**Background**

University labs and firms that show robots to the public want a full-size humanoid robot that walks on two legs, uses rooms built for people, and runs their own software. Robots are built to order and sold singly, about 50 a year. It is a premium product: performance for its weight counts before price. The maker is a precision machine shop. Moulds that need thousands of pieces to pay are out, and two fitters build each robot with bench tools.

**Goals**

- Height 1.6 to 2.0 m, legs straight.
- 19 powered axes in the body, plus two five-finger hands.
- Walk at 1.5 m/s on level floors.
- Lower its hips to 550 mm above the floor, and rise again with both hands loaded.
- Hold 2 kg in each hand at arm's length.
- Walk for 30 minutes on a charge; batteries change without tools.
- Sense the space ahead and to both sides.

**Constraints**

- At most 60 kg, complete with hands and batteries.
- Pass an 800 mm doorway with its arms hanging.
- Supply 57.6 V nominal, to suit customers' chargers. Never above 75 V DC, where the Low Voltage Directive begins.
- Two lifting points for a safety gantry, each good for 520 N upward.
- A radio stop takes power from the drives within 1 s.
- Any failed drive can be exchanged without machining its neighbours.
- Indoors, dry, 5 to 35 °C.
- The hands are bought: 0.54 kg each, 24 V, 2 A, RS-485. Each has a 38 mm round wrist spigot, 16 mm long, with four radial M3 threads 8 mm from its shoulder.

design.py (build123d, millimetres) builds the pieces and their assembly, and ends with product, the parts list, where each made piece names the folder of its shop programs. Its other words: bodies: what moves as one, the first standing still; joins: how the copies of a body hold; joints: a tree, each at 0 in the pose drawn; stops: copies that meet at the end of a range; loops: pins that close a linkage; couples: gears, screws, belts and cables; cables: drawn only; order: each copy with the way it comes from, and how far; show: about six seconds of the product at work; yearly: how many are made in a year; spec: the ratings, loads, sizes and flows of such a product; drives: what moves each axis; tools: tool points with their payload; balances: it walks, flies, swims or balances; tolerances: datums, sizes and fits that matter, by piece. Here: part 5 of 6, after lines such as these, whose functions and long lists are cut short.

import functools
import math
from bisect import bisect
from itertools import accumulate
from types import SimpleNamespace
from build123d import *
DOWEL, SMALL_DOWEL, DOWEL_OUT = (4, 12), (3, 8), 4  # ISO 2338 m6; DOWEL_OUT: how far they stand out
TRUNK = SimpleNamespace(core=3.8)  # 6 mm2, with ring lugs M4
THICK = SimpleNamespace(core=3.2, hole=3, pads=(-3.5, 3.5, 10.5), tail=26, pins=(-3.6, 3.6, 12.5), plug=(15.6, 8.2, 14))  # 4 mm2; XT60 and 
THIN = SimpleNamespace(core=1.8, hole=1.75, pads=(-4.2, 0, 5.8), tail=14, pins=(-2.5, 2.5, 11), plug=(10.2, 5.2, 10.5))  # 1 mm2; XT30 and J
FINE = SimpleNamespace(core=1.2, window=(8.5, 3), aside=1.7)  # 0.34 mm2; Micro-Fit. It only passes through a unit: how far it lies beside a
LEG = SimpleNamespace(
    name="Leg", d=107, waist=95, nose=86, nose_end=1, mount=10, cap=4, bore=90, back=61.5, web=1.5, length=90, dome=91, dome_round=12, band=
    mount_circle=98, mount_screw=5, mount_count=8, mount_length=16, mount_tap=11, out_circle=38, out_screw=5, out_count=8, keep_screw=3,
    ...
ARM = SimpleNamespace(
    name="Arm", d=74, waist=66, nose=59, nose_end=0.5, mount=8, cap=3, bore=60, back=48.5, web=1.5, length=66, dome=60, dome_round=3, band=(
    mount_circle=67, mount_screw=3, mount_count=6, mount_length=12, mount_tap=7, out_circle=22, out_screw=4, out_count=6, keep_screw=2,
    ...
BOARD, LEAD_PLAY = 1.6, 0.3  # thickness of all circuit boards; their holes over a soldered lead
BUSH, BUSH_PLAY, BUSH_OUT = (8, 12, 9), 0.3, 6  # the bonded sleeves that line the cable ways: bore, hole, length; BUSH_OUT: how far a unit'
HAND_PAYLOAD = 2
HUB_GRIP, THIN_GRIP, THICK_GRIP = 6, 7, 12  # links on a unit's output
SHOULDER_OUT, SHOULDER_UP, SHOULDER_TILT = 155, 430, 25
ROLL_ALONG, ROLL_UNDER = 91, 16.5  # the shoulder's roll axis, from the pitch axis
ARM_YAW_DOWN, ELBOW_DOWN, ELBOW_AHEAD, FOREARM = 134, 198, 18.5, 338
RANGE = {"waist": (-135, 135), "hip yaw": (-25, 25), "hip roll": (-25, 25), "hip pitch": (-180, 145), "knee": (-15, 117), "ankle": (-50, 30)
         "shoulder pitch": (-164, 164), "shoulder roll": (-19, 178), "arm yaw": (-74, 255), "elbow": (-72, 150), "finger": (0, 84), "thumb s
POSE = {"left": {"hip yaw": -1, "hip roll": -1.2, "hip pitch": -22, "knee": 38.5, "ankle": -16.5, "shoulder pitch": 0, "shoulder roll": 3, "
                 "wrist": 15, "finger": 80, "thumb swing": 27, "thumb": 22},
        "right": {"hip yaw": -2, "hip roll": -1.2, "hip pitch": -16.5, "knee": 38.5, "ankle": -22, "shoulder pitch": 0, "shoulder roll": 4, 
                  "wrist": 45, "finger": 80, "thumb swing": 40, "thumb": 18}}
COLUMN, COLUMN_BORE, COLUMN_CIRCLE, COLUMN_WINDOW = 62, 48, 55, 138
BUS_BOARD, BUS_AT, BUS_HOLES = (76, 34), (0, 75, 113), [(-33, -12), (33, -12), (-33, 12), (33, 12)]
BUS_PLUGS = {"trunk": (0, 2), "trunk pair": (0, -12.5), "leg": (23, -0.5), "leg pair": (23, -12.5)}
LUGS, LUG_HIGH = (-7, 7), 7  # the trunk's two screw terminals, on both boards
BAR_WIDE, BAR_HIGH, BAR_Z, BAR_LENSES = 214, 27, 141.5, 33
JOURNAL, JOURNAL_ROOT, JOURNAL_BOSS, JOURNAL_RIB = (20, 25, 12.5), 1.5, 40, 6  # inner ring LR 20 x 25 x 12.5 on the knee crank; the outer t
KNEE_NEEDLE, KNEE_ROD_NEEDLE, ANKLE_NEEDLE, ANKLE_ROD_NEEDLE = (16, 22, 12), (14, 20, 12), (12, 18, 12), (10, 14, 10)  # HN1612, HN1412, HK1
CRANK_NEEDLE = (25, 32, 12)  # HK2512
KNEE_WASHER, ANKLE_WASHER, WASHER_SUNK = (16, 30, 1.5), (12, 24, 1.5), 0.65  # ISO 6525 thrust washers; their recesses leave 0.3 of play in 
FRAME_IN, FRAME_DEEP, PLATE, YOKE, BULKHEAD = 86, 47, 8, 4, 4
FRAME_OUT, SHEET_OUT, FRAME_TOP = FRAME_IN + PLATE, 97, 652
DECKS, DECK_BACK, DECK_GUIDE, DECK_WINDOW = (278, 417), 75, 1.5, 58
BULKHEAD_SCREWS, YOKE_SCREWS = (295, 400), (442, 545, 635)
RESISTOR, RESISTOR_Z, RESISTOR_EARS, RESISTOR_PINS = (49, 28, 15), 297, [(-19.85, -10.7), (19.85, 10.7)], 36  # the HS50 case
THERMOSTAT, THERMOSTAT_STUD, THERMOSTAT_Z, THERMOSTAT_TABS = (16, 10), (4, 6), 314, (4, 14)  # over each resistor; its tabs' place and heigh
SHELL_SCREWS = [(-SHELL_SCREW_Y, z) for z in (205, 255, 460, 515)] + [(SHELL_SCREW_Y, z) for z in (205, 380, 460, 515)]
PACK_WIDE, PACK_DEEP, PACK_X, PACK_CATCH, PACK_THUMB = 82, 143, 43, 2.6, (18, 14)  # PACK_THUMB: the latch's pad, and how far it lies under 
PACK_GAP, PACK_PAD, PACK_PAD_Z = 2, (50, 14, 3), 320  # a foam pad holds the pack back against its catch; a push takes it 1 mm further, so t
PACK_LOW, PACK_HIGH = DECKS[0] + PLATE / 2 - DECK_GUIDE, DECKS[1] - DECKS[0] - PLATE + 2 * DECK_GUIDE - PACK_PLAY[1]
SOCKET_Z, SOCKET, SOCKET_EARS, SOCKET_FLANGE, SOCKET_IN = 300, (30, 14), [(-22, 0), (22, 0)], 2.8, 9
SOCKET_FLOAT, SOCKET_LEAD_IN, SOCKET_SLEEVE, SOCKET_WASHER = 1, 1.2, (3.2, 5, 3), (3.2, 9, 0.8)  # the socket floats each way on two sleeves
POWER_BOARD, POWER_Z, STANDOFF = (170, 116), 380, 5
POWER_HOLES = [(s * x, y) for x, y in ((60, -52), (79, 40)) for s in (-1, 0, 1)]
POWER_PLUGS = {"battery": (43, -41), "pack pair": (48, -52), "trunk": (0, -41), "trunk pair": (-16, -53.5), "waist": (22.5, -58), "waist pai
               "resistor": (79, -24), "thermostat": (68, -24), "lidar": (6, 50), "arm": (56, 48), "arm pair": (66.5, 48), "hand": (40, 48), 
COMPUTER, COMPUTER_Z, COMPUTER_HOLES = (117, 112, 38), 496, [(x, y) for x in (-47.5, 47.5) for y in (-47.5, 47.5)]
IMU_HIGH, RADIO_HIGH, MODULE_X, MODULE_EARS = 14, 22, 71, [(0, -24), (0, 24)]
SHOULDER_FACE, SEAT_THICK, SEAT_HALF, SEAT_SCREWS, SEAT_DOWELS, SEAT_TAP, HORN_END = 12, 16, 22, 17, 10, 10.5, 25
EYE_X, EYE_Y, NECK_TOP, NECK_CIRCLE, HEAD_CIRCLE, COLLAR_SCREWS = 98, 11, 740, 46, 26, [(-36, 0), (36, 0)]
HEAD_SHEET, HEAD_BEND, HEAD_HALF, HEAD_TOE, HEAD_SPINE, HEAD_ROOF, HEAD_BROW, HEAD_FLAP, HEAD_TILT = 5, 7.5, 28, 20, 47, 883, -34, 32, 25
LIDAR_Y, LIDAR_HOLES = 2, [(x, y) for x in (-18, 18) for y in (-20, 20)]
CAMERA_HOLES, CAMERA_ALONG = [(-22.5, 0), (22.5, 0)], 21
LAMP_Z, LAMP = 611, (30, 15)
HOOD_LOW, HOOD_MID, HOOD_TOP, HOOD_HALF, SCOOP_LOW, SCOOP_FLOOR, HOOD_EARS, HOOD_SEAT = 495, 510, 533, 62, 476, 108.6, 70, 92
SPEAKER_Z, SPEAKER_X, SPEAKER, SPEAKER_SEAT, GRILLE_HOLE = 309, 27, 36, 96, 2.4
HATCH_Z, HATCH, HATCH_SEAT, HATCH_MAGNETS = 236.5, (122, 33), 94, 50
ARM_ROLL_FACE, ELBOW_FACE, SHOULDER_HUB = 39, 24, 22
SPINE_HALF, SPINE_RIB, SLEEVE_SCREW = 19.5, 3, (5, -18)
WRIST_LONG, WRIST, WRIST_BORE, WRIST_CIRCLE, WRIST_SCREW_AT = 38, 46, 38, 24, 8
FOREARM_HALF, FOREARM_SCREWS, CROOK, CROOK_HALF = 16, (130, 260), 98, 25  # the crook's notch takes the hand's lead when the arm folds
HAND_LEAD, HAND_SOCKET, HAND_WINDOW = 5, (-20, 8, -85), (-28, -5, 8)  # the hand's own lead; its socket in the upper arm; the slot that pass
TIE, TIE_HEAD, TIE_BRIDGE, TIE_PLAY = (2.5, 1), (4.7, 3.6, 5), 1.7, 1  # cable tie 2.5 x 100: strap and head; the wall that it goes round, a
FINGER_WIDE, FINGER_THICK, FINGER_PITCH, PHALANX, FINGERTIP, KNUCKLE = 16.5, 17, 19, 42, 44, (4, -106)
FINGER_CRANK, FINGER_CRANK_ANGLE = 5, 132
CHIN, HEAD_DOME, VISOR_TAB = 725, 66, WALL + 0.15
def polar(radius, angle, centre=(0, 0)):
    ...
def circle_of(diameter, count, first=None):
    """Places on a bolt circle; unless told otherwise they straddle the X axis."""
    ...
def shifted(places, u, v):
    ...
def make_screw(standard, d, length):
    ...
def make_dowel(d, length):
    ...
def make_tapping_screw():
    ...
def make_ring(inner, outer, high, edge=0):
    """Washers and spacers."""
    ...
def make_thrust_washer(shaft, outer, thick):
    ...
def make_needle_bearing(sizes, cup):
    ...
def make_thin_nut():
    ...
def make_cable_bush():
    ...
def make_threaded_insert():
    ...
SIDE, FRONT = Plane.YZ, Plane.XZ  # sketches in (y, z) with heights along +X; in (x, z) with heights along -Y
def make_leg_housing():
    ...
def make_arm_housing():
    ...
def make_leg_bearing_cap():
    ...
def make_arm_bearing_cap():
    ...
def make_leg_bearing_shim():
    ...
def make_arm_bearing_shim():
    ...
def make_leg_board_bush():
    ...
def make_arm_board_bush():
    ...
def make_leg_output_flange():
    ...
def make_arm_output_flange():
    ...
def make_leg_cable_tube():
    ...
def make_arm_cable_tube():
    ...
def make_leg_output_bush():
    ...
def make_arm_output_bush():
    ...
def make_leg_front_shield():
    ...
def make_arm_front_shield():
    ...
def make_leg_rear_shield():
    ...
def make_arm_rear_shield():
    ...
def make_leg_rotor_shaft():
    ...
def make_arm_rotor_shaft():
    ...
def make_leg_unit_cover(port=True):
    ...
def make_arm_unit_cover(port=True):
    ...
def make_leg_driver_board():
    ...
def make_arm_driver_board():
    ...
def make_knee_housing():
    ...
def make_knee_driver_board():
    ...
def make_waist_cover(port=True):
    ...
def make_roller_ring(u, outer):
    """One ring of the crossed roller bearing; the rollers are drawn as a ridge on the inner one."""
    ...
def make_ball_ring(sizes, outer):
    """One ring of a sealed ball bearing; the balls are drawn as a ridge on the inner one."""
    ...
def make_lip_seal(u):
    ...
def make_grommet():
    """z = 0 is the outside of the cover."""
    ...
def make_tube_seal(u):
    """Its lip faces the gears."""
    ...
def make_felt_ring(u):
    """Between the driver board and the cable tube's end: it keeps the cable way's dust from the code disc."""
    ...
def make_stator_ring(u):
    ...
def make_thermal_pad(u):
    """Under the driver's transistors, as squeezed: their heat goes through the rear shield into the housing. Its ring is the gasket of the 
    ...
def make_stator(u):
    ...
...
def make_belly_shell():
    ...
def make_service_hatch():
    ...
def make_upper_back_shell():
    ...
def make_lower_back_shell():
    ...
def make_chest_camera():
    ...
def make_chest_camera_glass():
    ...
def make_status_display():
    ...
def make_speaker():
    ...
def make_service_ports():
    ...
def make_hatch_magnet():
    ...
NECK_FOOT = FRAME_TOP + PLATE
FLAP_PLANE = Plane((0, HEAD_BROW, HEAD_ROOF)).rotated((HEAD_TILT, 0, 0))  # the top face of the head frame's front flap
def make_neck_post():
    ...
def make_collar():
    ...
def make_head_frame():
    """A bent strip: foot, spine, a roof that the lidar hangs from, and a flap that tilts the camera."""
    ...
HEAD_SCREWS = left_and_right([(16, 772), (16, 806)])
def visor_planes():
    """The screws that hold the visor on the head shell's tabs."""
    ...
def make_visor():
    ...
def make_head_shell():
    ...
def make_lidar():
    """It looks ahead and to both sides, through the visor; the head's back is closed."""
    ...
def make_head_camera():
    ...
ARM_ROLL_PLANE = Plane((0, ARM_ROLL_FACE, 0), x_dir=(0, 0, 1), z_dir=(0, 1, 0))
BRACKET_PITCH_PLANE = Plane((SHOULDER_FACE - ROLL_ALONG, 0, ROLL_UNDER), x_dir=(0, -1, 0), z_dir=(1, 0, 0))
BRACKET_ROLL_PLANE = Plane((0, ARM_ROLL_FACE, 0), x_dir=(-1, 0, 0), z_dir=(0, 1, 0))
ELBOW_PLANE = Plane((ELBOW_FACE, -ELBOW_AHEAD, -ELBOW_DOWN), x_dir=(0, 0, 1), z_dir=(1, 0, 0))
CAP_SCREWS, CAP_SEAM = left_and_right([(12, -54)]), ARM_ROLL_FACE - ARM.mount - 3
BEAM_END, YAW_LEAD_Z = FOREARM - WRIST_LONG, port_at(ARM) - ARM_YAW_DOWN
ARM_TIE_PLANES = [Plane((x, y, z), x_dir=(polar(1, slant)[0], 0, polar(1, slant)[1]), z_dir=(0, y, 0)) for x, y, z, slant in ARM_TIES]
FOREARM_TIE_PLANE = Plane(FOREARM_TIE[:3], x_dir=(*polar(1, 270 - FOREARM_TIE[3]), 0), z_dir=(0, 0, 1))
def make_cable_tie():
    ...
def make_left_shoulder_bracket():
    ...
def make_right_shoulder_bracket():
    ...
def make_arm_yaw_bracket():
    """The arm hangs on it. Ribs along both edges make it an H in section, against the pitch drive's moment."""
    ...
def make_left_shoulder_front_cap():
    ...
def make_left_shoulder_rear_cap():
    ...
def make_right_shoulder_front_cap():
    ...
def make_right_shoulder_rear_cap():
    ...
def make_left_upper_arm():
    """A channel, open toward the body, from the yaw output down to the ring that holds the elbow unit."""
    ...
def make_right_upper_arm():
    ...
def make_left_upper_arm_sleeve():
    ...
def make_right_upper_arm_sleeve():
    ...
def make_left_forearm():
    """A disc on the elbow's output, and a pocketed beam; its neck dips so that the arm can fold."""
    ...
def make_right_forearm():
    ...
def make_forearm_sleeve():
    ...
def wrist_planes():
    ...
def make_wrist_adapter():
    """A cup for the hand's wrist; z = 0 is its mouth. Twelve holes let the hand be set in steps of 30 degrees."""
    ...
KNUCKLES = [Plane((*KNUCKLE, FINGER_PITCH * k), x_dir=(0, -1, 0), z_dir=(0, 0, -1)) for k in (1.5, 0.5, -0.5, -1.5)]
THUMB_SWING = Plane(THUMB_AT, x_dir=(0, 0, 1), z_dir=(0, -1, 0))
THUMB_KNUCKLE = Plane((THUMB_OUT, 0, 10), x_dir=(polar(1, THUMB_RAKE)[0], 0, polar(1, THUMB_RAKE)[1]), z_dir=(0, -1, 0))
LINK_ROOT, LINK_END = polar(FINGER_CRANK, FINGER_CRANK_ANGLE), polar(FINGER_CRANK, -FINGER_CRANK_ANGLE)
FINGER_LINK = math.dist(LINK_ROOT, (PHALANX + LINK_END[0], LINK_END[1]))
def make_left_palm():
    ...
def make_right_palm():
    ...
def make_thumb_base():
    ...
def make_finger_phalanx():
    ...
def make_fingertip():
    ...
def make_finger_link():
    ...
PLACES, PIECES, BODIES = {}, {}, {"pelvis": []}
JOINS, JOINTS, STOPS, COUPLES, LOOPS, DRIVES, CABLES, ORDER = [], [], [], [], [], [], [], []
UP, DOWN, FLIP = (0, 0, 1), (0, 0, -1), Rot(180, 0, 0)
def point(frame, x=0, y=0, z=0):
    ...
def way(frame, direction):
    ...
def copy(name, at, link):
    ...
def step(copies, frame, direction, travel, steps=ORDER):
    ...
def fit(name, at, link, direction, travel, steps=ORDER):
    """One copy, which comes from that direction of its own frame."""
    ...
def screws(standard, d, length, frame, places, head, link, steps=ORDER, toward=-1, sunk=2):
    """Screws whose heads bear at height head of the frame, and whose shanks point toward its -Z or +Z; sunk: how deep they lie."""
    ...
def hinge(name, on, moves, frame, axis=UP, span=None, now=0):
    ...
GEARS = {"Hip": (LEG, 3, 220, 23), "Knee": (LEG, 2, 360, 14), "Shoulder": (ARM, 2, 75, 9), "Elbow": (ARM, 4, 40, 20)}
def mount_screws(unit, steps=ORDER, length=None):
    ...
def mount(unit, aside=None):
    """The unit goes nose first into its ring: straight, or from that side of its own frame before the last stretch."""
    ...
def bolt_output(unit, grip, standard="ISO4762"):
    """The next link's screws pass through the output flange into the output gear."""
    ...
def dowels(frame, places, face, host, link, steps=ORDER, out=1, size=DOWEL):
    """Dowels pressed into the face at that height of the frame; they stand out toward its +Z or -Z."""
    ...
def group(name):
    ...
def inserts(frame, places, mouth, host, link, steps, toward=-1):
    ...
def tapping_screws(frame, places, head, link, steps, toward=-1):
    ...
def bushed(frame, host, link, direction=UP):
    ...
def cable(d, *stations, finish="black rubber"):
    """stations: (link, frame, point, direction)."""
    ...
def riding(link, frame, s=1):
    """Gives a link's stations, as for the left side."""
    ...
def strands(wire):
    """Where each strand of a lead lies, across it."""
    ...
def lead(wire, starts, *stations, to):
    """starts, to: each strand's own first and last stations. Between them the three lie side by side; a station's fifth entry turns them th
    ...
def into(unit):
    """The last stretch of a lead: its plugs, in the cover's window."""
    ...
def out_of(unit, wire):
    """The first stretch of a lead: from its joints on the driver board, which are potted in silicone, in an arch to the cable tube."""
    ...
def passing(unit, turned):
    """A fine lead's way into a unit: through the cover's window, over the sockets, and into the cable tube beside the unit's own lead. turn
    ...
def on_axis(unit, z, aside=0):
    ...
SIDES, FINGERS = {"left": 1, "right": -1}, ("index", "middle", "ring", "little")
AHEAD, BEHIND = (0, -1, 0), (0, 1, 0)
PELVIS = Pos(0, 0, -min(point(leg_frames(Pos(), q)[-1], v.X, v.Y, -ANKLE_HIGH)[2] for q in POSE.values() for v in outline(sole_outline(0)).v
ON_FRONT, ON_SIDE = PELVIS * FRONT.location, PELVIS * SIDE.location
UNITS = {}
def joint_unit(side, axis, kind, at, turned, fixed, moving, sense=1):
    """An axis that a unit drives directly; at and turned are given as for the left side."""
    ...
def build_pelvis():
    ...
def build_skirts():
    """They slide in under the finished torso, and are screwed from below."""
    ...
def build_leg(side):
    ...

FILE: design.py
def build_torso():
    for name, s in (("Inertial unit", 1), ("Radio receiver", -1)):
        at = PELVIS * Pos(s * MODULE_X, 0, BASE_TOP)
        fit(name, at, "torso", UP, 90)
        screws("ISO4762", 3, 8, at, MODULE_EARS, 2, "torso")
    plates = [fit("Side plate", ON_SIDE * Pos(0, 0, FRAME_IN), "torso", UP, 20)]
    level_with = lambda places, height: [(y, z) for y, z in places if abs(z - height) < PLATE]
    screws("ISO4762", 4, 16, ON_SIDE, level_with(SIDE_SCREWS, BASE_Z), FRAME_OUT, "torso")
    for name, z, turned in (("lower deck", DECKS[0], 0), ("upper deck", DECKS[1], 180)):
        steps = group(name)
        roof = fit("Battery deck", PELVIS * Pos(0, 0, z) * Rot(0, turned, 0), "torso", UP, 0, steps)
        for s in (1, -1):
            dowels(ON_SIDE, level_with(SIDE_DOWELS, z), s * FRAME_IN, roof, "torso", steps, s)
        step(["@" + name], ON_SIDE, DOWN, 20)
        screws("ISO4762", 4, 16, ON_SIDE, level_with(SIDE_SCREWS, z), FRAME_OUT, "torso")
    plates.append(fit("Side plate", ON_SIDE * Pos(0, 0, -FRAME_OUT), "torso", DOWN, 20))
    screws("ISO4762", 4, 16, ON_SIDE, SIDE_SCREWS, -FRAME_OUT, "torso", toward=1)
    for plate, turned, edge, top in zip(plates, (Pos(), FLIP), YOKE_EDGE_DOWELS, TOP_DOWELS):
        at = ON_SIDE * Pos(0, RESISTOR_Z, 0) * turned * Pos(0, 0, FRAME_OUT)
        fit("Brake resistor", at, "torso", UP, 20)
        screws("ISO4762", 3, 8, at, RESISTOR_EARS, 2, "torso")
        fit("Brake thermostat", ON_SIDE * Pos(0, THERMOSTAT_Z, 0) * turned * Pos(0, 0, FRAME_OUT) * Rot(0, 0, 90), "torso", UP, 20)
        dowels(PELVIS, [top], FRAME_TOP, plate, "torso")
        for s in (1, -1):
            dowels(ON_FRONT, [edge], s * FRAME_DEEP, plate, "torso", out=s)
    steps, face = group("bulkhead"), FRAME_DEEP + BULKHEAD
    wall = fit("Bulkhead", ON_FRONT * Pos(0, 0, FRAME_DEEP), "torso", UP, 0, steps)
    for x in (-PACK_X, PACK_X):
        ears, head = shifted(SOCKET_EARS, x, SOCKET_Z), face + SOCKET_SLEEVE[2]
        fit("Battery socket", ON_FRONT * Pos(x, SOCKET_Z, face), "torso", UP, 20, steps)
        for name, high in (("Socket sleeve", face), ("Socket washer", head)):
            step([copy(name, ON_FRONT * Pos(*ear, high), "torso") for ear in ears], PELVIS, AHEAD, 12, steps)
        screws("ISO4762", 3, 8, ON_FRONT, ears, head + SOCKET_WASHER[2], "torso", steps)
        JOINS.append([fit("Pack pad", ON_FRONT * Pos(x, PACK_PAD_Z, FRAME_DEEP), "torso", DOWN, 15, steps), wall, "glue"])
    step([copy("Board spacer", ON_FRONT * Pos(x, POWER_Z + z, face), "torso") for x, z in POWER_HOLES], PELVIS, AHEAD, 10, steps)
    fit("Power board", ON_FRONT * Pos(0, POWER_Z, face + STANDOFF), "torso", UP, 20, steps)
    screws("ISO4762", 3, 10, ON_FRONT, shifted(POWER_HOLES, 0, POWER_Z), face + STANDOFF + BOARD, "torso", steps)
    yokes = {"front yoke": ON_FRONT, "rear yoke": PELVIS * Rot(0, 0, 180) * FRONT.location}
    for name, frame in yokes.items():
        steps = group(name)
        fit("Shoulder yoke", frame * Pos(0, 0, FRAME_DEEP), "torso", UP, 0, steps)
        fit("Computer", frame * Pos(0, COMPUTER_Z, FRAME_DEEP), "torso", DOWN, 10, steps)
        screws("ISO7380", 4, 12, frame, shifted(COMPUTER_HOLES, 0, COMPUTER_Z), FRAME_DEEP + YOKE, "torso", steps)
    step(["@front yoke"], PELVIS, AHEAD, 60)
    screws("ISO7380", 4, 12, ON_FRONT, YOKE_EDGE_SCREWS, FRAME_DEEP + YOKE, "torso")
    step(["@bulkhead"], PELVIS, AHEAD, 30)
    screws("ISO7380", 4, 12, ON_FRONT, left_and_right([(EDGE_X, z) for z in BULKHEAD_SCREWS]), face, "torso")
    for side, s in SIDES.items():
        at = PELVIS * SHOULDER_PLANE.location
        unit = joint_unit(side, "shoulder pitch", "Shoulder", at, at * Rot(0, 0, POSE[side]["shoulder pitch"]), "torso", f"{side} shoulder pitch link")
        holder = fit("Shoulder seat", unit.at, "torso", UP, 25, unit.steps)
        mount_screws(unit, unit.steps)
        for ear in (1, -1):
            dowels(unit.at * SIDE.location, left_and_right([(SEAT_DOWELS, SEAT_MIDDLE)]), ear * FRAME_DEEP, holder, "torso", unit.steps, ear)
        ORDER.append({"put": unit.group, "path": [way(PELVIS, (0, DOWEL_OUT + 1, 0)), way(unit.at, (0, 0, 90))]})
        screws("ISO7380", 4, 12, ON_FRONT, [(x, z) for x, z in YOKE_SEAT_SCREWS if s * x > 0], FRAME_DEEP + YOKE, "torso")
    step(["@rear yoke"], PELVIS, BEHIND, 60)
    screws("ISO7380", 4, 12, yokes["rear yoke"], YOKE_EDGE_SCREWS + YOKE_SEAT_SCREWS, FRAME_DEEP + YOKE, "torso")
    steps = group("top plate")
    dowels(PELVIS, NECK_DOWEL, NECK_FOOT, fit("Top plate", PELVIS, "torso", UP, 0, steps), "torso", steps)
    step([copy("Lifting eye", PELVIS * Pos(s * EYE_X, EYE_Y, NECK_FOOT), "torso") for s in (1, -1)], PELVIS, UP, 20, steps)
    step([copy("Thin nut", PELVIS * Pos(s * EYE_X, EYE_Y, FRAME_TOP) * FLIP, "torso") for s in (1, -1)], PELVIS, DOWN, 10, steps)
    step(["@top plate"], PELVIS, UP, 20)
    screws("ISO4762", 4, 12, PELVIS, TOP_SCREWS, NECK_FOOT - 4, "torso")
    post = fit("Neck post", PELVIS, "torso", UP, 20)
    screws("ISO4762", 4, 12, PELVIS, circle_of(NECK_CIRCLE, 4), NECK_FOOT + 4, "torso")
    dowels(PELVIS, HEAD_DOWELS, NECK_TOP, post, "torso", size=SMALL_DOWEL)

    # shells
    steps = group("belly")
    belly = fit("Belly shell", PELVIS, "torso", UP, 0, steps)
    JOINS.append([fit("Service ports", PELVIS, "torso", BEHIND, 30, steps), belly, "glue"])
    fixed = step([copy("Hatch magnet", ON_FRONT * Pos(x, z, HATCH_SEAT - 3), "torso") for x, z in MAGNETS], PELVIS, AHEAD, 15, steps)
    step(["@belly"], PELVIS, AHEAD, 110)
    steps = group("hatch")
    hatch = fit("Service hatch", PELVIS, "torso", UP, 0, steps)
    loose = step([copy("Hatch magnet", ON_FRONT * Pos(x, z, HATCH_SEAT), "torso") for x, z in MAGNETS], PELVIS, BEHIND, 8, steps)
    step(["@hatch"], PELVIS, AHEAD, 15)
    for a, b in zip(fixed, loose):
        JOINS.extend([[a, belly, "glue"], [b, hatch, "glue"], [b, a, "magnet"]])
    steps = group("chest")
    chest = fit("Chest shell", PELVIS, "torso", UP, 0, steps)
    rib, baffle, display = step([copy(name, PELVIS, "torso") for name in ("Chest rib", "Speaker baffle", "Status display")], PELVIS, BEHIND, 115, steps)
    JOINS.extend([part, chest, "glue"] for part in (rib, baffle, display))
    step([copy("Chest camera", PELVIS, "torso"), copy("Chest camera glass", PELVIS, "torso")], PELVIS, BEHIND, 120, steps)
    tapping_screws(ON_FRONT, HOOD_SCREWS, HOOD_SEAT - 2, "torso", steps, 1)
    for part in step([copy("Speaker", ON_FRONT * Pos(x, z, SPEAKER_SEAT), "torso") for x, z in SPEAKERS], PELVIS, BEHIND, 100, steps):
        JOINS.append([part, baffle, "glue"])
    step(["@chest"], PELVIS, AHEAD, 110)
    fit("Lower back shell", PELVIS, "torso", BEHIND, 110)
    fit("Upper back shell", PELVIS, "torso", BEHIND, 110)
    for s in (1, -1):
        screws("ISO4762", 3, 10, ON_SIDE, SHELL_SCREWS, s * (FRAME_OUT + 3), "torso", toward=-s, sunk=60)

    # head
    fit("Collar", PELVIS, "torso", UP, 100)
    screws("ISO4762", 3, 10, PELVIS, COLLAR_SCREWS, NECK_FOOT + 3, "torso", sunk=110)
    fit("Head frame", PELVIS, "torso", UP, 20)
    screws("ISO4762", 3, 12, PELVIS, circle_of(HEAD_CIRCLE, 4), NECK_TOP + HEAD_SHEET, "torso")
    for name, at, holes in (("Lidar", PELVIS * Pos(0, LIDAR_Y, HEAD_ROOF), LIDAR_HOLES), ("Head camera", PELVIS * FLAP_PLANE.location * Pos(0, -CAMERA_ALONG, 0), CAMERA_HOLES)):
        fit(name, at * Pos(0, 0, -HEAD_SHEET), "torso", (1, 0, 0), 90)
        screws("ISO4762", 3, 10, at, holes, 0, "torso")
    steps = group("head shell")
    skull = fit("Head shell", PELVIS, "torso", UP, 0, steps)
    inserts(ON_FRONT, HEAD_SCREWS, -HEAD_SPINE, skull, "torso", steps)
    for plane in visor_planes():
        inserts(PELVIS * plane.location, [(0, 0)], -VISOR_TAB, skull, "torso", steps)
    step(["@head shell"], PELVIS, BEHIND, 70)
    screws("ISO4762", 3, 10, ON_FRONT, HEAD_SCREWS, HEAD_SHEET - HEAD_SPINE, "torso")
    fit("Visor", PELVIS, "torso", AHEAD, 100)
    for plane in visor_planes():
        screws("ISO7380", 3, 6, PELVIS * plane.location, [(0, 0)], 0, "torso")
    return roof


def build_finger(name, on, frame, bend, span, parts):
    """A finger: the knuckle is driven, and a crossed link bends the tip."""
    root, tip, link = f"{name} phalanx", f"{name} tip", f"{name} link"
    joint = polar(PHALANX, bend)
    reach, heading = math.dist(joint, LINK_ROOT), math.degrees(math.atan2(LINK_ROOT[1] - joint[1], LINK_ROOT[0] - joint[0]))
    crank = heading + math.degrees(math.acos((reach**2 + FINGER_CRANK**2 - FINGER_LINK**2) / (2 * reach * FINGER_CRANK)))
    end = polar(FINGER_CRANK, crank, joint)
    parts.append(copy("Finger phalanx", frame * Rot(0, 0, bend), root))
    DRIVES.append({"joint": name, "by": [BODIES[on][-1], parts[-1]], "rated": 0.8, "peak": 1.2, "speed": 260})
    parts.append(copy("Fingertip", frame * Pos(*joint) * Rot(0, 0, crank + FINGER_CRANK_ANGLE), tip))
    parts.append(copy("Finger link", frame * Pos(*LINK_ROOT) * Rot(0, 0, math.degrees(math.atan2(end[1] - LINK_ROOT[1], end[0] - LINK_ROOT[0]))), link))
    hinge(name, on, root, frame, UP, span, bend)
    hinge(tip, root, tip, frame * Pos(*joint))
    hinge(link, on, link, frame * Pos(*LINK_ROOT))
    LOOPS.append({"between": [link, tip], "at": point(frame, *end), "axis": way(frame, UP)})


def build_arm(side):
    s, q, Side = SIDES[side], POSE[side], side.title()
    pitch_link, roll_link, upper_link, fore_link = (f"{side} {name}" for name in ("shoulder pitch link", "shoulder roll link", "upper arm", "forearm"))
    own = lambda frame: sided(frame, s, own_x=True)
    bracket = PELVIS * SHOULDER_PLANE.location * Rot(0, 0, q["shoulder pitch"]) * BRACKET_PITCH_PLANE.location.inverse()
    roll = bracket * Rot(0, SHOULDER_TILT - q["shoulder roll"], 0)
    upper = roll * Pos(0, 0, -ARM_YAW_DOWN) * Rot(0, 0, q["arm yaw"])
    fore = upper * Pos(0, -ELBOW_AHEAD, -ELBOW_DOWN) * Rot(q["elbow"], 0, 0)
    hand = fore * Pos(0, -FOREARM, 0) * Rot(0, -q["wrist"], 0)

    pitch_unit = UNITS[f"{side} shoulder pitch"]
    fit(f"{Side} shoulder bracket", own(bracket), pitch_link, (s, 0, 0), 25)
    bolt_output(pitch_unit, SHOULDER_HUB)
    roll_unit = joint_unit(side, "shoulder roll", "Shoulder", bracket * BRACKET_ROLL_PLANE.location, roll * ARM_ROLL_PLANE.location, pitch_link, roll_link, -1)
    mount(roll_unit)
    fit("Arm yaw bracket", own(roll), roll_link, BEHIND, 20)
    bolt_output(roll_unit, THIN_GRIP, "ISO10642")
    yaw_unit = joint_unit(side, "arm yaw", "Elbow", roll * down_at(0, -ARM_YAW_DOWN).location, upper * down_at(0, 0).location, roll_link, upper_link, -1)
    mount(yaw_unit, (-100, 0, 0))
    steps = group(upper_link)
    fit(f"{Side} upper arm", own(upper), upper_link, UP, 0, steps)
    upper_sleeve = fit(f"{Side} upper arm sleeve", own(upper), upper_link, UP, 190, steps)
    for face in (1, -1):
        screws("ISO4762", 3, 6, own(upper) * FRONT.location, [(s * SLEEVE_SCREW[0], SLEEVE_SCREW[1])], face * (SPINE_HALF + 2), upper_link, steps, -face)
    step(["@" + upper_link], own(upper), DOWN, 15)
    bolt_output(yaw_unit, THIN_GRIP)
    elbow_unit = joint_unit(side, "elbow", "Elbow", upper * ELBOW_PLANE.location, fore * SIDE.offset(ELBOW_FACE).location, upper_link, fore_link)
    mount(elbow_unit, (-100, 0, 0))
    bushed(own(fore) * FRONT.location * Pos(0, 0, BEAM_END - BUSH[2] - 3.5), fit(f"{Side} forearm", own(fore), fore_link, (s, 0, 0), 50), fore_link)
    bolt_output(elbow_unit, THIN_GRIP, "ISO10642")
    fore_sleeve = fit("Forearm sleeve", own(fore), fore_link, AHEAD, 260)
    screws("ISO4762", 3, 8, own(fore), [(0, -y) for y in FOREARM_SCREWS], -FOREARM_HALF - 3, fore_link, toward=1)
    wrist = own(hand) * FRONT.location
    fit("Wrist adapter", wrist, fore_link, UP, 10)
    screws("ISO4762", 3, 10, own(fore) * FRONT.location, circle_of(WRIST_CIRCLE, 4), BEAM_END + 4, fore_link)

    parts = [copy(f"{Side} palm", own(hand), fore_link)]
    bending = lambda frame: sided(frame, s) * Rot(90 - 90 * s, 0, 0)
    for finger, plane in zip(FINGERS, KNUCKLES):
        build_finger(f"{side} {finger} finger", fore_link, bending(hand * plane.location), q["finger"], RANGE["finger"], parts)
    swing, base = hand * THUMB_SWING.location * Rot(0, 0, q["thumb swing"]), f"{side} thumb base"
    parts.append(copy("Thumb base", sided(swing, s), base))
    hinge(f"{side} thumb swing", fore_link, base, sided(swing, s), (0, 0, s), RANGE["thumb swing"], q["thumb swing"])
    DRIVES.append({"joint": f"{side} thumb swing", "by": [parts[0], parts[-1]], "rated": 0.8, "peak": 1.2, "speed": 100})
    build_finger(f"{side} thumb", base, bending(swing * THUMB_KNUCKLE.location), q["thumb"], RANGE["thumb"], parts)
    step(parts, wrist, UP, 25)
    for plane in wrist_planes():
        screws("ISO7380", 3, 10, wrist * plane.location, [(0, 0)], WRIST / 2, fore_link)
    TOOLS.append({"on": parts[0], "at": point(own(hand), -s * 25, -75, 0), "payload_kg": HAND_PAYLOAD})
    ties = [(upper_link, own(upper * plane.location), upper_sleeve) for plane in ARM_TIE_PLANES] + [(fore_link, own(fore * FOREARM_TIE_PLANE.location), fore_sleeve)]
    for link, at, sleeve in ties:
        tie = copy("Cable tie", at, link)
        ORDER.append({"put": [tie], "in_place": "tied"})
        JOINS.append([tie, sleeve, "tie"])

    steps, back = group(f"{side} shoulder cap"), own(roll) * FRONT.location
    cap = fit(f"{Side} shoulder front cap", own(roll), roll_link, UP, 0, steps)
    inserts(back, CAP_SCREWS, -ARM_ROLL_FACE, cap, roll_link, steps, 1)
    step([f"@{side} shoulder cap"], own(roll), AHEAD, 100)
    fit(f"{Side} shoulder rear cap", own(roll), roll_link, BEHIND, 60)
    screws("ISO4762", 3, 16, back, CAP_SCREWS, -ARM_ROLL_FACE - THIN_GRIP - 3, roll_link, toward=1)

    # the arm's chain of leads
    on = functools.partial(riding, s=s)
    chest, on_bracket, on_roll, on_upper, on_fore = on("torso", PELVIS), on(pitch_link, bracket), on(roll_link, roll), on(upper_link, upper), on(fore_link, fore)
    lead(THIN, plugged(chest, power_plug, "arm", THIN, AHEAD), chest(60, -90, 442, (0.2, 0, 1)), chest(84, -70, 510, (0.4, 0.2, 1)), chest(ARM_LEAD[0] - 4, -66, ARM_LEAD[1] - 16, (0.4, 0, 1)),
         chest(ARM_LEAD[0], -52, ARM_LEAD[1], BEHIND), to=into(pitch_unit))
    track = ARM_ROLL_FACE - ARM.mount - 1.2
    lead(THIN, out_of(pitch_unit, THIN), on_axis(pitch_unit, BUSH_OUT), on_axis(pitch_unit, SHOULDER_HUB - 3), on_bracket(-51.5, 9, ROLL_UNDER, BEHIND),
         on_bracket(-55, track - 11, ROLL_UNDER, BEHIND), on_bracket(-48, track, 9, (1, 0, -0.4)), on_bracket(-41, track - 11, 1, AHEAD), on_bracket(-41, 4, 0, AHEAD), to=into(roll_unit))
    behind = ARM_ROLL_FACE + THIN_GRIP + 3
    lead(THIN, out_of(roll_unit, THIN), on_axis(roll_unit, 2), on_roll(0, behind, -8, DOWN), on_roll(0, behind, YAW_LEAD_Z + 12, DOWN), to=into(yaw_unit))
    lead(THIN, out_of(yaw_unit, THIN), on_axis(yaw_unit, 20), on_upper(-14, -8, -110, (-0.25, -0.15, -1)), on_upper(-29, -16, -146, (-0.4, -0.2, -1)), to=into(elbow_unit))

    # The hand's supply crosses pitch, roll and yaw on their axes, in the cable tubes, and ends in a socket inside the upper arm. No lead crosses the armpit, where the shoulder cap would shear it
    beside = s * 5  # on the bracket it lies flat, next to the arm's lead
    lead(FINE, [[chest(*power_plug("hand", s * aside, out), AHEAD) for out in (0, 14)] for aside in strands(FINE)],
         chest(46, -86, 446, (0.3, 0.1, 1)), chest(77, -70, 512, (0.4, 0.2, 1)), chest(ARM_LEAD[0] - 11, -64, ARM_LEAD[1] - 14, (0.4, 0, 1)), chest(ARM_LEAD[0] - 5, -52, ARM_LEAD[1] - 2, BEHIND),
         *passing(pitch_unit, 1), (*on_axis(pitch_unit, SHOULDER_HUB - 2, FINE.aside), (0, 1, 0)), on_bracket(-49, 4.5, ROLL_UNDER + s * 3, (0, 1, s * 0.4)),
         on_bracket(-51.5, track - 10, ROLL_UNDER + beside, (0, 1, -0.5)), on_bracket(s - 45, track, 7.5 + beside, (1, 0, -0.4)), on_bracket(-38.5, track - 7.5, 2 + beside, AHEAD),
         on_bracket(-39.5, -2, s * 9.5, AHEAD), on_bracket(-38, -13, s * 13, AHEAD),
         *passing(roll_unit, -1), on_axis(roll_unit, 2, FINE.aside), on_roll(0, behind + 2, -8, DOWN), on_roll(0, behind + 2, -48, DOWN),
         on_roll(s * 6, behind + 1, YAW_LEAD_Z + 11, (s * 0.6, -0.3, -1)), on_roll(s * FINE.window[0], ARM_ROLL_FACE + 3, YAW_LEAD_Z + 3.5, (0, -1, -0.1)),
         *passing(yaw_unit, -1), (*on_upper(FINE.aside, 0, -20, DOWN), (0, s, 0)), on_upper(7, 0, -105, DOWN), on_upper(-5, 4, -120, (-1, 0.3, 0)),
         to=[[on_upper(HAND_SOCKET[0], HAND_SOCKET[1] + s * aside, HAND_SOCKET[2] - under, UP) for under in (20, 0)] for aside in strands(FINE)])
    # The hand's own lead plugs into that socket. Its spare length is tied in a loop round the upper arm, and turns with it; between the last two ties a bow beside the elbow takes the whole range
    top, front, rear, cuff = [[(link, at, (s * sense * along, 0, HAND_LEAD / 2), (s * sense, 0, 0)) for along in (-TIE[0], TIE[0])] for (link, at, _), sense in zip(ties, (1, -1, 1, 1))]
    cable(HAND_LEAD, on_upper(*HAND_SOCKET, UP), on_upper(-20, 10, -64, (0, 0.25, 1)), on_upper(-11, 24.5, -42, (1, 0.9, 0.65)), *top, on_upper(44, 14, -21, (0.6, -0.9, -0.55)),
          on_upper(56, -12, -90, (0, -0.15, -1)), on_upper(30, -26, -125, (-1, -0.35, -0.25)), *front, on_upper(-28, -24, -105, (-1, 0.9, 0.8)), on_upper(-37, 0, -92, (0, 1, 0.25)),
          on_upper(-27, 25.5, -94, (1, 0.9, -0.4)), *rear, on_upper(30, 26, -133, (1, -0.8, -1.2)), on_upper(50, -ELBOW_AHEAD, -ELBOW_DOWN, (-0.1, -0.8, -1)),
          on_fore(30, -33, -29, (-0.8, -1, -0.35)), *cuff, on_fore(-21, -112, -22, (-0.15, -1, 0.3)), on_fore(-20, -160, -3, (0.2, -1, 0.2)), on_fore(0, -220, 0, AHEAD),
          on_fore(0, 2 * WRIST_SCREW_AT - FOREARM, 0, AHEAD))


def power_plug(name, aside=0, out=0):
    x, y = POWER_PLUGS[name]
    return x + aside, -FRAME_DEEP - BULKHEAD - STANDOFF - BOARD - out, POWER_Z + y


def bus_plug(name, aside=0, out=0):
    x, y = BUS_PLUGS[name]
    return x, BUS_AT[1] + y + aside, BUS_AT[2] + BOARD + out


def plugged(on, place, name, wire, heading):
    """The first stretch of a lead: its plugs, upright on the power board or the bus board."""
    plugs = [(name, aside, 2 * wire.plug[2]) for aside in wire.pins[:2]] + [(f"{name} pair", 0, 8)]
    return [[on(*place(plug, aside, out), heading) for out in (0, high)] for plug, aside, high in plugs]


def wire_torso():
    left, right, hips = riding("torso", PELVIS), riding("torso", PELVIS, -1), riding("pelvis", PELVIS)
    side, top, middle = COMPUTER[0] / 2, COMPUTER_Z + COMPUTER[1] / 2, FRAME_DEEP - COMPUTER[2] / 2
    for on, module_high, y in ((left, IMU_HIGH, -middle), (right, RADIO_HIGH, middle)):
        for aside in THICK.pins[:2]:
            cable(TRUNK.core, on(PACK_X + aside, -FRAME_DEEP - BULKHEAD - 8, SOCKET_Z, AHEAD), on(PACK_X + aside, -78, 320, UP), on(*power_plug("battery", aside), BEHIND))
        cable(4, on(*power_plug("computer"), AHEAD), on(25, -75, 446, (0.3, 0, 1)), on(52, -66, 470, (1, 0.3, 0.3)), on(side + 15, -middle - 14, 476, (0, 1, 0.4)),
              *([on(side + 17, y - 17, 485, BEHIND)] if y > 0 else []), on(side, y, 482, (-1, 0, 0)))
        cable(3, on(*power_plug("sensor"), AHEAD), on(68, -72, 330, DOWN), on(MODULE_X, -50, 256, (0, 1, -1)), on(MODULE_X, 0, BASE_TOP + module_high, DOWN))
        cable(2.5, on(PACK_X + 10, -FRAME_DEEP - BULKHEAD - 8, SOCKET_Z, AHEAD), on(PACK_X + 11, -73, 314, UP), on(*power_plug("pack pair"), BEHIND))
        for end in (1, -1):
            x = FRAME_OUT + RESISTOR[2] / 2
            cable(THIN.core, on(*power_plug("resistor", -end * THIN.pins[1]), AHEAD), on(91, -75 - 2 * end, 352, (1, 0, -0.2)), on(106 + 2 * end, -58, 340, (0, 1, -0.6)),
                  *([on(x - 2, 0, 332, BEHIND)] if end > 0 else []), on(x, end * RESISTOR_PINS, RESISTOR_Z, DOWN))
            cable(1.5, on(*power_plug("thermostat", -end), AHEAD), on(86, -73 - end, 363, (1, 0, 0)), on(105 + end, -52, 358, (0, 1, -0.3)),
                  on(FRAME_OUT + THERMOSTAT_TABS[1] - 1, end * THERMOSTAT_TABS[0], THERMOSTAT_Z + 2.4, DOWN))
        cable(2.5, on(*power_plug("speaker"), AHEAD), on(SPEAKER_X, 11 - SPEAKER_SEAT, SPEAKER_Z, AHEAD))
    hanging = lambda name, asides, out: [[left(*power_plug(name, aside, out), DOWN)] for aside in asides] + [[left(*power_plug(f"{name} pair"), AHEAD)]]
    lead(THICK, hanging("waist", THICK.pins[:2], THICK.plug[1] / 2), left(6, -72, 282, (-0.3, 0, -1)), left(0, -68, 260, (0, 0.3, -1)), to=into(UNITS["waist"]))
    lead(TRUNK, hanging("trunk", LUGS, LUG_HIGH), left(0, -65, 286, DOWN), left(0, -49, 270, BEHIND), left(0, -16, 270, BEHIND), left(0, 0, 254, DOWN), hips(0, 0, 158, DOWN), hips(0, 20, COLUMN_WINDOW, BEHIND),
         hips(0, 28, COLUMN_WINDOW, BEHIND), to=[[hips(x, *bus_plug("trunk", 0, LUG_HIGH)[1:], BEHIND)] for x in LUGS] + [[hips(*bus_plug("trunk pair"), DOWN)]])
    cable(3, hips(0, -72, BAR_Z, BEHIND), hips(0, -20, COLUMN_WINDOW, BEHIND), hips(0, -3.4, 158, UP), left(0, -3.4, 256, UP), left(-9, -15, 270, (-0.5, -1, 0)), left(-30, -49, 270, (-0.5, -1, 0)),
          left(-58, -84, 325, UP), left(-50, -92, 430, UP), left(-40, -FRAME_DEEP, 474, BEHIND))
    cable(4, left(side, -middle, 520, (1, 0, 0)), left(78, 0, 520, BEHIND), left(side, middle, 520, (-1, 0, 0)))
    cable(4, left(40, 8 - HOOD_SEAT, HOOD_MID, BEHIND), left(40, -FRAME_DEEP, HOOD_MID, BEHIND))
    cable(2.5, left(0, 4 - HOOD_SEAT, LAMP_Z, BEHIND), left(-20, -68, 570, (-0.4, 0, -1)), left(-40, -FRAME_DEEP, 520, BEHIND))
    cable(5, right(30, 22 - HATCH_SEAT, HATCH_Z, BEHIND), right(47, -55, 237, (1, 0, 0)), right(100, -58, 300, UP), right(96, -60, 430, UP), right(70, -68, 491, (-1, 0, 0.4)), right(48, -FRAME_DEEP, COMPUTER_Z, BEHIND))
    for on, start, y in ((left, (32.5, LIDAR_Y, HEAD_ROOF - 20), middle), (right, point(FLAP_PLANE.location, 45, -CAMERA_ALONG, -HEAD_SHEET - 12.5), -middle)):
        cable(4, on(*start, (1, 0, 0)), on(start[0] + 18, start[1] / 2, 835, (0, -start[1] / 80, -1)), on(3, 0, 752, DOWN), on(3, 0, 640, DOWN), on(51, y, top, DOWN))
    cable(3, left(*power_plug("lidar"), AHEAD), left(6, -76, 452, UP), left(8, -72, 560, UP), left(4, -49, 590, (0, 1, 0.5)), left(0, -4.5, 640, UP), left(0, -4.5, 752, UP),
          left(50, LIDAR_Y - 8, 835, UP), left(32.5, LIDAR_Y - 8, HEAD_ROOF - 20, (-1, 0, 0)))


TOOLS = []
build_pelvis()
for side in SIDES:
    build_leg(side)
battery_roof = build_torso()
for side in SIDES:
    build_arm(side)
build_skirts()
wire_torso()
for x in (-PACK_X, PACK_X):
    JOINS.append([fit("Battery pack", PELVIS * Pos(x, PACK_GAP - FRAME_DEEP, PACK_LOW), "torso", BEHIND, PACK_DEEP + 10), battery_roof, "snap"])


def stride(lifted, other):
    return {f"{lifted} hip pitch": -35, f"{lifted} knee": 68, f"{lifted} ankle": -20, f"{lifted} hip roll": 5, f"{lifted} hip yaw": 8,
            f"{lifted} shoulder pitch": 18, f"{lifted} elbow": -25, f"{other} shoulder pitch": -25, f"{lifted} shoulder roll": 6, f"{other} shoulder roll": 6}


def wave(swing):
    hand = {f"right {finger} finger": 5 - POSE["right"]["finger"] for finger in FINGERS}
    return {"waist": 25, "right shoulder pitch": -70, "right shoulder roll": 25, "right arm yaw": swing, "right elbow": -25, "left arm yaw": 15, "left elbow": 45, "left shoulder roll": 10,
            "right thumb swing": -30, "right thumb": -15, **hand}


AT_REST = dict.fromkeys([*stride("left", "right"), *stride("right", "left"), *wave(0)], 0)


def copies(name, piece):
    return [at * piece for at in PLACES[name]]


if __name__ == "__main__":
    assembly = Compound(children=[
        *copies("Pelvis plate", make_pelvis_plate()),  # Pelvis plate

        *copies("Leg housing", make_leg_housing()),  # Leg housing
        *copies("Leg roller bearing outer", make_roller_ring(LEG, outer=True)),  # Leg roller bearing outer
        *copies("Leg roller bearing inner", make_roller_ring(LEG, outer=False)),  # Leg roller bearing inner
        *copies("Leg output flange", make_leg_output_flange()),  # Leg output flange
        *copies("Leg lip seal", make_lip_seal(LEG)),  # Leg lip seal
        *copies("Leg bearing cap", make_leg_bearing_cap()),  # Leg bearing cap
        *copies("Hip ring gear", make_ring_gear(LEG)),  # Hip ring gear
        *copies("Hip output gear", make_output_gear(*GEARS["Hip"][:2])),  # Hip output gear
        *copies("Hip planet carrier", make_planet_carrier(*GEARS["Hip"][:2])),  # Hip planet carrier
        *copies("Leg dowel", make_dowel(LEG.dowel, LEG.dowel_long)),  # Leg dowel
        *copies("Leg output bush", make_leg_output_bush()),  # Leg output bush
        *copies("Leg cable tube", make_leg_cable_tube()),  # Leg cable tube
        *copies("Leg front shield", make_leg_front_shield()),  # Leg front shield
        *copies("Leg stator", make_stator(LEG)),  # Leg stator
        *copies("Leg rotor shaft", make_leg_rotor_shaft()),  # Leg rotor shaft
        *copies("Hip sun gear", make_sun_gear(LEG)),  # Hip sun gear
        *copies("Leg magnet ring", make_magnet_ring(LEG)),  # Leg magnet ring
        *copies("Leg rotor bearing outer", make_ball_ring(LEG.ball, outer=True)),  # Leg rotor bearing outer
        *copies("Leg rotor bearing inner", make_ball_ring(LEG.ball, outer=False)),  # Leg rotor bearing inner
        *copies("Leg rear shield", make_leg_rear_shield()),  # Leg rear shield
        *copies("Leg thermal pad", make_thermal_pad(LEG)),  # Leg thermal pad
        *copies("Leg bearing shim", make_leg_bearing_shim()),  # Leg bearing shim
        *copies("Leg stator ring", make_stator_ring(LEG)),  # Leg stator ring
        *copies("Leg tube seal", make_tube_seal(LEG)),  # Leg tube seal
        *copies("Leg felt ring", make_felt_ring(LEG)),  # Leg felt ring
        *copies("Leg rotor encoder ring", make_encoder_ring(LEG, rotor=True)),  # Leg rotor encoder ring
        *copies("Leg output encoder ring", make_encoder_ring(LEG, rotor=False)),  # Leg output encoder ring
        *copies("Leg driver board", make_leg_driver_board()),  # Leg driver board
        *copies("Leg board bush", make_leg_board_bush()),  # Leg board bush
        *copies("Leg unit cover", make_leg_unit_cover()),  # Leg unit cover
        *copies("Leg grommet", make_grommet()),  # Leg grommet
        *copies("Locating dowel", make_dowel(*DOWEL)),  # Locating dowel
        *copies("Pelvis column", make_pelvis_column()),  # Pelvis column
        *copies("Waist cover", make_waist_cover()),  # Waist cover
        *copies("Torso base", make_torso_base()),  # Torso base
        *copies("Hip yaw bracket", make_hip_yaw_bracket()),  # Hip yaw bracket
        *copies("Cable bush", make_cable_bush()),  # Cable bush
        *copies("Hip roll bracket", make_hip_roll_bracket()),  # Hip roll bracket
        *copies("Thigh hub", make_thigh_hub()),  # Thigh hub
        *copies("Knee housing", make_knee_housing()),  # Knee housing
        *copies("Knee ring gear", make_ring_gear(LEG)),  # Knee ring gear
        *copies("Knee output gear", make_output_gear(*GEARS["Knee"][:2])),  # Knee output gear
        *copies("Knee planet carrier", make_planet_carrier(*GEARS["Knee"][:2])),  # Knee planet carrier
        *copies("Knee sun gear", make_sun_gear(LEG)),  # Knee sun gear
        *copies("Knee driver board", make_knee_driver_board()),  # Knee driver board
        *copies("Left inner thigh", make_left_inner_thigh()),  # Left inner thigh
        *copies("Left knee crank", make_left_knee_crank()),  # Left knee crank
        *copies("Right knee crank", make_right_knee_crank()),  # Right knee crank
        *copies("Knee crank pin", make_knee_crank_pin()),  # Knee crank pin
        *copies("Crank inner ring", make_ring(*JOURNAL, 0.3)),  # Crank inner ring
        *copies("Crank needle cup", make_needle_bearing(CRANK_NEEDLE, cup=True)),  # Crank needle cup
        *copies("Crank needle set", make_needle_bearing(CRANK_NEEDLE, cup=False)),  # Crank needle set
        *copies("Knee buffer", make_knee_buffer()),  # Knee buffer
        *copies("Lead clamp", make_lead_clamp()),  # Lead clamp
        *copies("Knee rod", make_knee_rod()),  # Knee rod
        *copies("Knee rod needle cup", make_needle_bearing(KNEE_ROD_NEEDLE, cup=True)),  # Knee rod needle cup
        *copies("Knee rod needle set", make_needle_bearing(KNEE_ROD_NEEDLE, cup=False)),  # Knee rod needle set
        *copies("Pin cap", make_pin_cap()),  # Pin cap
        *copies("Left shin", make_left_shin()),  # Left shin
        *copies("Knee rod pin", make_knee_rod_pin()),  # Knee rod pin
        *copies("Left outer thigh", make_left_outer_thigh()),  # Left outer thigh
        *copies("Knee thrust washer", make_thrust_washer(*KNEE_WASHER)),  # Knee thrust washer
        *copies("Knee needle cup", make_needle_bearing(KNEE_NEEDLE, cup=True)),  # Knee needle cup
        *copies("Knee needle set", make_needle_bearing(KNEE_NEEDLE, cup=False)),  # Knee needle set
        *copies("Knee pin", make_knee_pin()),  # Knee pin
        *copies("Arm housing", make_arm_housing()),  # Arm housing
        *copies("Arm roller bearing outer", make_roller_ring(ARM, outer=True)),  # Arm roller bearing outer
        *copies("Arm roller bearing inner", make_roller_ring(ARM, outer=False)),  # Arm roller bearing inner
        *copies("Arm output flange", make_arm_output_flange()),  # Arm output flange
        *copies("Arm lip seal", make_lip_seal(ARM)),  # Arm lip seal
        *copies("Arm bearing cap", make_arm_bearing_cap()),  # Arm bearing cap
        *copies("Shoulder ring gear", make_ring_gear(ARM)),  # Shoulder ring gear
        *copies("Shoulder output gear", make_output_gear(*GEARS["Shoulder"][:2])),  # Shoulder output gear
        *copies("Shoulder planet carrier", make_planet_carrier(*GEARS["Shoulder"][:2])),  # Shoulder planet carrier
        *copies("Arm dowel", make_dowel(ARM.dowel, ARM.dowel_long)),  # Arm dowel
        *copies("Arm output bush", make_arm_output_bush()),  # Arm output bush
        *copies("Arm cable tube", make_arm_cable_tube()),  # Arm cable tube
        *copies("Arm front shield", make_arm_front_shield()),  # Arm front shield
        *copies("Arm stator", make_stator(ARM)),  # Arm stator
        *copies("Arm rotor shaft", make_arm_rotor_shaft()),  # Arm rotor shaft
        *copies("Shoulder sun gear", make_sun_gear(ARM)),  # Shoulder sun gear
        *copies("Arm magnet ring", make_magnet_ring(ARM)),  # Arm magnet ring
        *copies("Arm rotor bearing outer", make_ball_ring(ARM.ball, outer=True)),  # Arm rotor bearing outer
        *copies("Arm rotor bearing inner", make_ball_ring(ARM.ball, outer=False)),  # Arm rotor bearing inner
        *copies("Arm rear shield", make_arm_rear_shield()),  # Arm rear shield
        *copies("Arm thermal pad", make_thermal_pad(ARM)),  # Arm thermal pad
        *copies("Arm bearing shim", make_arm_bearing_shim()),  # Arm bearing shim
        *copies("Arm stator ring", make_stator_ring(ARM)),  # Arm stator ring
        *copies("Arm tube seal", make_tube_seal(ARM)),  # Arm tube seal
        *copies("Arm felt ring", make_felt_ring(ARM)),  # Arm felt ring
        *copies("Arm rotor encoder ring", make_encoder_ring(ARM, rotor=True)),  # Arm rotor encoder ring
        *copies("Arm output encoder ring", make_encoder_ring(ARM, rotor=False)),  # Arm output encoder ring
        *copies("Arm driver board", make_arm_driver_board()),  # Arm driver board
        *copies("Arm board bush", make_arm_board_bush()),  # Arm board bush
        *copies("Arm unit cover", make_arm_unit_cover()),  # Arm unit cover
        *copies("Small dowel", make_dowel(*SMALL_DOWEL)),  # Small dowel
        *copies("Ankle crank", make_ankle_crank()),  # Ankle crank
        *copies("Ankle needle cup", make_needle_bearing(ANKLE_NEEDLE, cup=True)),  # Ankle needle cup
        *copies("Ankle needle set", make_needle_bearing(ANKLE_NEEDLE, cup=False)),  # Ankle needle set
        *copies("Shoe", make_shoe()),  # Shoe
        *copies("Threaded insert", make_threaded_insert()),  # Threaded insert
        *copies("Foot", make_foot()),  # Foot
        *copies("Sole", make_sole()),  # Sole
        *copies("Ankle thrust washer", make_thrust_washer(*ANKLE_WASHER)),  # Ankle thrust washer
        *copies("Ankle pin", make_ankle_pin()),  # Ankle pin
        *copies("Ankle rod", make_ankle_rod()),  # Ankle rod
        *copies("Ankle rod needle cup", make_needle_bearing(ANKLE_ROD_NEEDLE, cup=True)),  # Ankle rod needle cup
        *copies("Ankle rod needle set", make_needle_bearing(ANKLE_ROD_NEEDLE, cup=False)),  # Ankle rod needle set
        *copies("Ankle rod pin", make_ankle_rod_pin()),  # Ankle rod pin
        *copies("Shin guard", make_shin_guard()),  # Shin guard
        *copies("Calf cover", make_calf_cover()),  # Calf cover
        *copies("Ankle drive cap", make_ankle_drive_cap()),  # Ankle drive cap
        *copies("Left thigh front cover", make_left_thigh_front_cover()),  # Left thigh front cover
        *copies("Left thigh front liner", make_left_thigh_front_liner()),  # Left thigh front liner
        *copies("Left thigh rear cover", make_left_thigh_rear_cover()),  # Left thigh rear cover
        *copies("Left thigh rear liner", make_left_thigh_rear_liner()),  # Left thigh rear liner
        *copies("Right inner thigh", make_right_inner_thigh()),  # Right inner thigh
        *copies("Right shin", make_right_shin()),  # Right shin
        *copies("Right outer thigh", make_right_outer_thigh()),  # Right outer thigh
        *copies("Right thigh front cover", make_right_thigh_front_cover()),  # Right thigh front cover
        *copies("Right thigh front liner", make_right_thigh_front_liner()),  # Right thigh front liner
        *copies("Right thigh rear cover", make_right_thigh_rear_cover()),  # Right thigh rear cover
        *copies("Right thigh rear liner", make_right_thigh_rear_liner()),  # Right thigh rear liner
        *copies("Inertial unit", make_inertial_unit()),  # Inertial unit
        *copies("Radio receiver", make_radio_receiver()),  # Radio receiver
        *copies("Side plate", make_side_plate()),  # Side plate
        *copies("Battery deck", make_battery_deck()),  # Battery deck
        *copies("Brake resistor", make_brake_resistor()),  # Brake resistor
        *copies("Brake thermostat", make_brake_thermostat()),  # Brake thermostat
        *copies("Bulkhead", make_bulkhead()),  # Bulkhead
        *copies("Battery socket", make_battery_socket()),  # Battery socket
        *copies("Socket sleeve", make_ring(*SOCKET_SLEEVE)),  # Socket sleeve
        *copies("Socket washer", make_ring(*SOCKET_WASHER)),  # Socket washer
        *copies("Pack pad", make_pack_pad()),  # Pack pad
        *copies("Board spacer", make_ring(3.2, 6, STANDOFF)),  # Board spacer
        *copies("Power board", make_power_board()),  # Power board
        *copies("Shoulder yoke", make_shoulder_yoke()),  # Shoulder yoke
        *copies("Computer", make_computer()),  # Computer
        *copies("Shoulder seat", make_shoulder_seat()),  # Shoulder seat
        *copies("Top plate", make_top_plate()),  # Top plate
        *copies("Lifting eye", make_lifting_eye()),  # Lifting eye
        *copies("Thin nut", make_thin_nut()),  # Thin nut
        *copies("Neck post", make_neck_post()),  # Neck post
        *copies("Belly shell", make_belly_shell()),  # Belly shell
        *copies("Service ports", make_service_ports()),  # Service ports
        *copies("Hatch magnet", make_hatch_magnet()),  # Hatch magnet
        *copies("Service hatch", make_service_hatch()),  # Service hatch
        *copies("Chest shell", make_chest_shell()),  # Chest shell
        *copies("Chest rib", make_chest_rib()),  # Chest rib
        *copies("Speaker baffle", make_speaker_baffle()),  # Speaker baffle
        *copies("Status display", make_status_display()),  # Status display
        *copies("Chest camera", make_chest_camera()),  # Chest camera
        *copies("Chest camera glass", make_chest_camera_glass()),  # Chest camera glass
        *copies("Tapping screw", make_tapping_screw()),  # Tapping screw
        *copies("Speaker", make_speaker()),  # Speaker
        *copies("Lower back shell", make_lower_back_shell()),  # Lower back shell
        *copies("Upper back shell", make_upper_back_shell()),  # Upper back shell
        *copies("Collar", make_collar()),  # Collar
        *copies("Head frame", make_head_frame()),  # Head frame
        *copies("Lidar", make_lidar()),  # Lidar
        *copies("Head camera", make_head_camera()),  # Head camera
        *copies("Head shell", make_head_shell()),  # Head shell
        *copies("Visor", make_visor()),  # Visor
        *copies("Left shoulder bracket", make_left_shoulder_bracket()),  # Left shoulder bracket
        *copies("Arm yaw bracket", make_arm_yaw_bracket()),  # Arm yaw bracket
        *copies("Elbow ring gear", make_ring_gear(ARM)),  # Elbow ring gear
        *copies("Elbow output gear", make_output_gear(*GEARS["Elbow"][:2])),  # Elbow output gear
        *copies("Elbow planet carrier", make_planet_carrier(*GEARS["Elbow"][:2])),  # Elbow planet carrier
        *copies("Elbow sun gear", make_sun_gear(ARM)),  # Elbow sun gear
        *copies("Left upper arm", make_left_upper_arm()),  # Left upper arm
        *copies("Left upper arm sleeve", make_left_upper_arm_sleeve()),  # Left upper arm sleeve
        *copies("Left forearm", make_left_forearm()),  # Left forearm
        *copies("Forearm sleeve", make_forearm_sleeve()),  # Forearm sleeve
        *copies("Cable tie", make_cable_tie()),  # Cable tie
        *copies("Wrist adapter", make_wrist_adapter()),  # Wrist adapter
        *copies("Left palm", make_left_palm()),  # Left palm
        *copies("Finger phalanx", make_finger_phalanx()),  # Finger phalanx
        *copies("Fingertip", make_fingertip()),  # Fingertip
        *copies("Finger link", make_finger_link()),  # Finger link
        *copies("Thumb base", make_thumb_base()),  # Thumb base
        *copies("Left shoulder front cap", make_left_shoulder_front_cap()),  # Left shoulder front cap
        *copies("Left shoulder rear cap", make_left_shoulder_rear_cap()),  # Left shoulder rear cap
        *copies("Right shoulder bracket", make_right_shoulder_bracket()),  # Right shoulder bracket
        *copies("Right upper arm", make_right_upper_arm()),  # Right upper arm
        *copies("Right upper arm sleeve", make_right_upper_arm_sleeve()),  # Right upper arm sleeve
        *copies("Right forearm", make_right_forearm()),  # Right forearm
        *copies("Right palm", make_right_palm()),  # Right palm
        *copies("Right shoulder front cap", make_right_shoulder_front_cap()),  # Right shoulder front cap
        *copies("Right shoulder rear cap", make_right_shoulder_rear_cap()),  # Right shoulder rear cap
        *copies("Front skirt", make_front_skirt()),  # Front skirt
        *copies("Stereo camera", make_stereo_camera()),  # Stereo camera
        *copies("Camera lens", make_camera_lens()),  # Camera lens
        *copies("Rear skirt", make_rear_skirt()),  # Rear skirt
        *copies("Bus board", make_bus_board()),  # Bus board
        *copies("Battery pack", make_battery_pack()),  # Battery pack
        *copies("Button screw M3x6", make_screw("ISO7380", 3, 6)),  # Button screw M3x6
        *copies("Button screw M3x8", make_screw("ISO7380", 3, 8)),  # Button screw M3x8
        *copies("Button screw M3x10", make_screw("ISO7380", 3, 10)),  # Button screw M3x10
        *copies("Button screw M4x12", make_screw("ISO7380", 4, 12)),  # Button screw M4x12
        *copies("Cap screw M2x5", make_screw("ISO4762", 2, 5)),  # Cap screw M2x5
        *copies("Cap screw M2x8", make_screw("ISO4762", 2, 8)),  # Cap screw M2x8
        *copies("Cap screw M2.5x6", make_screw("ISO4762", 2.5, 6)),  # Cap screw M2.5x6
        *copies("Cap screw M2.5x8", make_screw("ISO4762", 2.5, 8)),  # Cap screw M2.5x8
        *copies("Cap screw M3x6", make_screw("ISO4762", 3, 6)),  # Cap screw M3x6
        *copies("Cap screw M3x8", make_screw("ISO4762", 3, 8)),  # Cap screw M3x8
        *copies("Cap screw M3x10", make_screw("ISO4762", 3, 10)),  # Cap screw M3x10
        *copies("Cap screw M3x12", make_screw("ISO4762", 3, 12)),  # Cap screw M3x12
        *copies("Cap screw M3x16", make_screw("ISO4762", 3, 16)),  # Cap screw M3x16
        *copies("Cap screw M3x25", make_screw("ISO4762", 3, 25)),  # Cap screw M3x25
        *copies("Cap screw M3x45", make_screw("ISO4762", 3, 45)),  # Cap screw M3x45
        *copies("Cap screw M3x60", make_screw("ISO4762", 3, 60)),  # Cap screw M3x60
        *copies("Cap screw M4x12", make_screw("ISO4762", 4, 12)),  # Cap screw M4x12
        *copies("Cap screw M4x16", make_screw("ISO4762", 4, 16)),  # Cap screw M4x16
        *copies("Cap screw M4x20", make_screw("ISO4762", 4, 20)),  # Cap screw M4x20
        *copies("Cap screw M4x35", make_screw("ISO4762", 4, 35)),  # Cap screw M4x35
        *copies("Cap screw M5x16", make_screw("ISO4762", 5, 16)),  # Cap screw M5x16
        *copies("Cap screw M5x20", make_screw("ISO4762", 5, 20)),  # Cap screw M5x20
        *copies("Cap screw M5x25", make_screw("ISO4762", 5, 25)),  # Cap screw M5x25
        *copies("Cap screw M5x65", make_screw("ISO4762", 5, 65)),  # Cap screw M5x65
        *copies("Countersunk screw M3x10", make_screw("ISO10642", 3, 10)),  # Countersunk screw M3x10
        *copies("Countersunk screw M4x20", make_screw("ISO10642", 4, 20)),  # Countersunk screw M4x20
        *copies("Countersunk screw M5x10", make_screw("ISO10642", 5, 10)),  # Countersunk screw M5x10
        *copies("Countersunk screw M5x20", make_screw("ISO10642", 5, 20)),  # Countersunk screw M5x20
        *copies("Countersunk screw M5x40", make_screw("ISO10642", 5, 40)),  # Countersunk screw M5x40
        *copies("Set screw M3x6", make_screw("ISO4026", 3, 6)),  # Set screw M3x6
        *copies("Set screw M4x5", make_screw("ISO4026", 4, 5)),  # Set screw M4x5
        *copies("Set screw M5x12", make_screw("ISO4026", 5, 12)),  # Set screw M5x12
    ])

product = {
    "name": "Full-size bipedal humanoid robot",
    "yearly": 50,
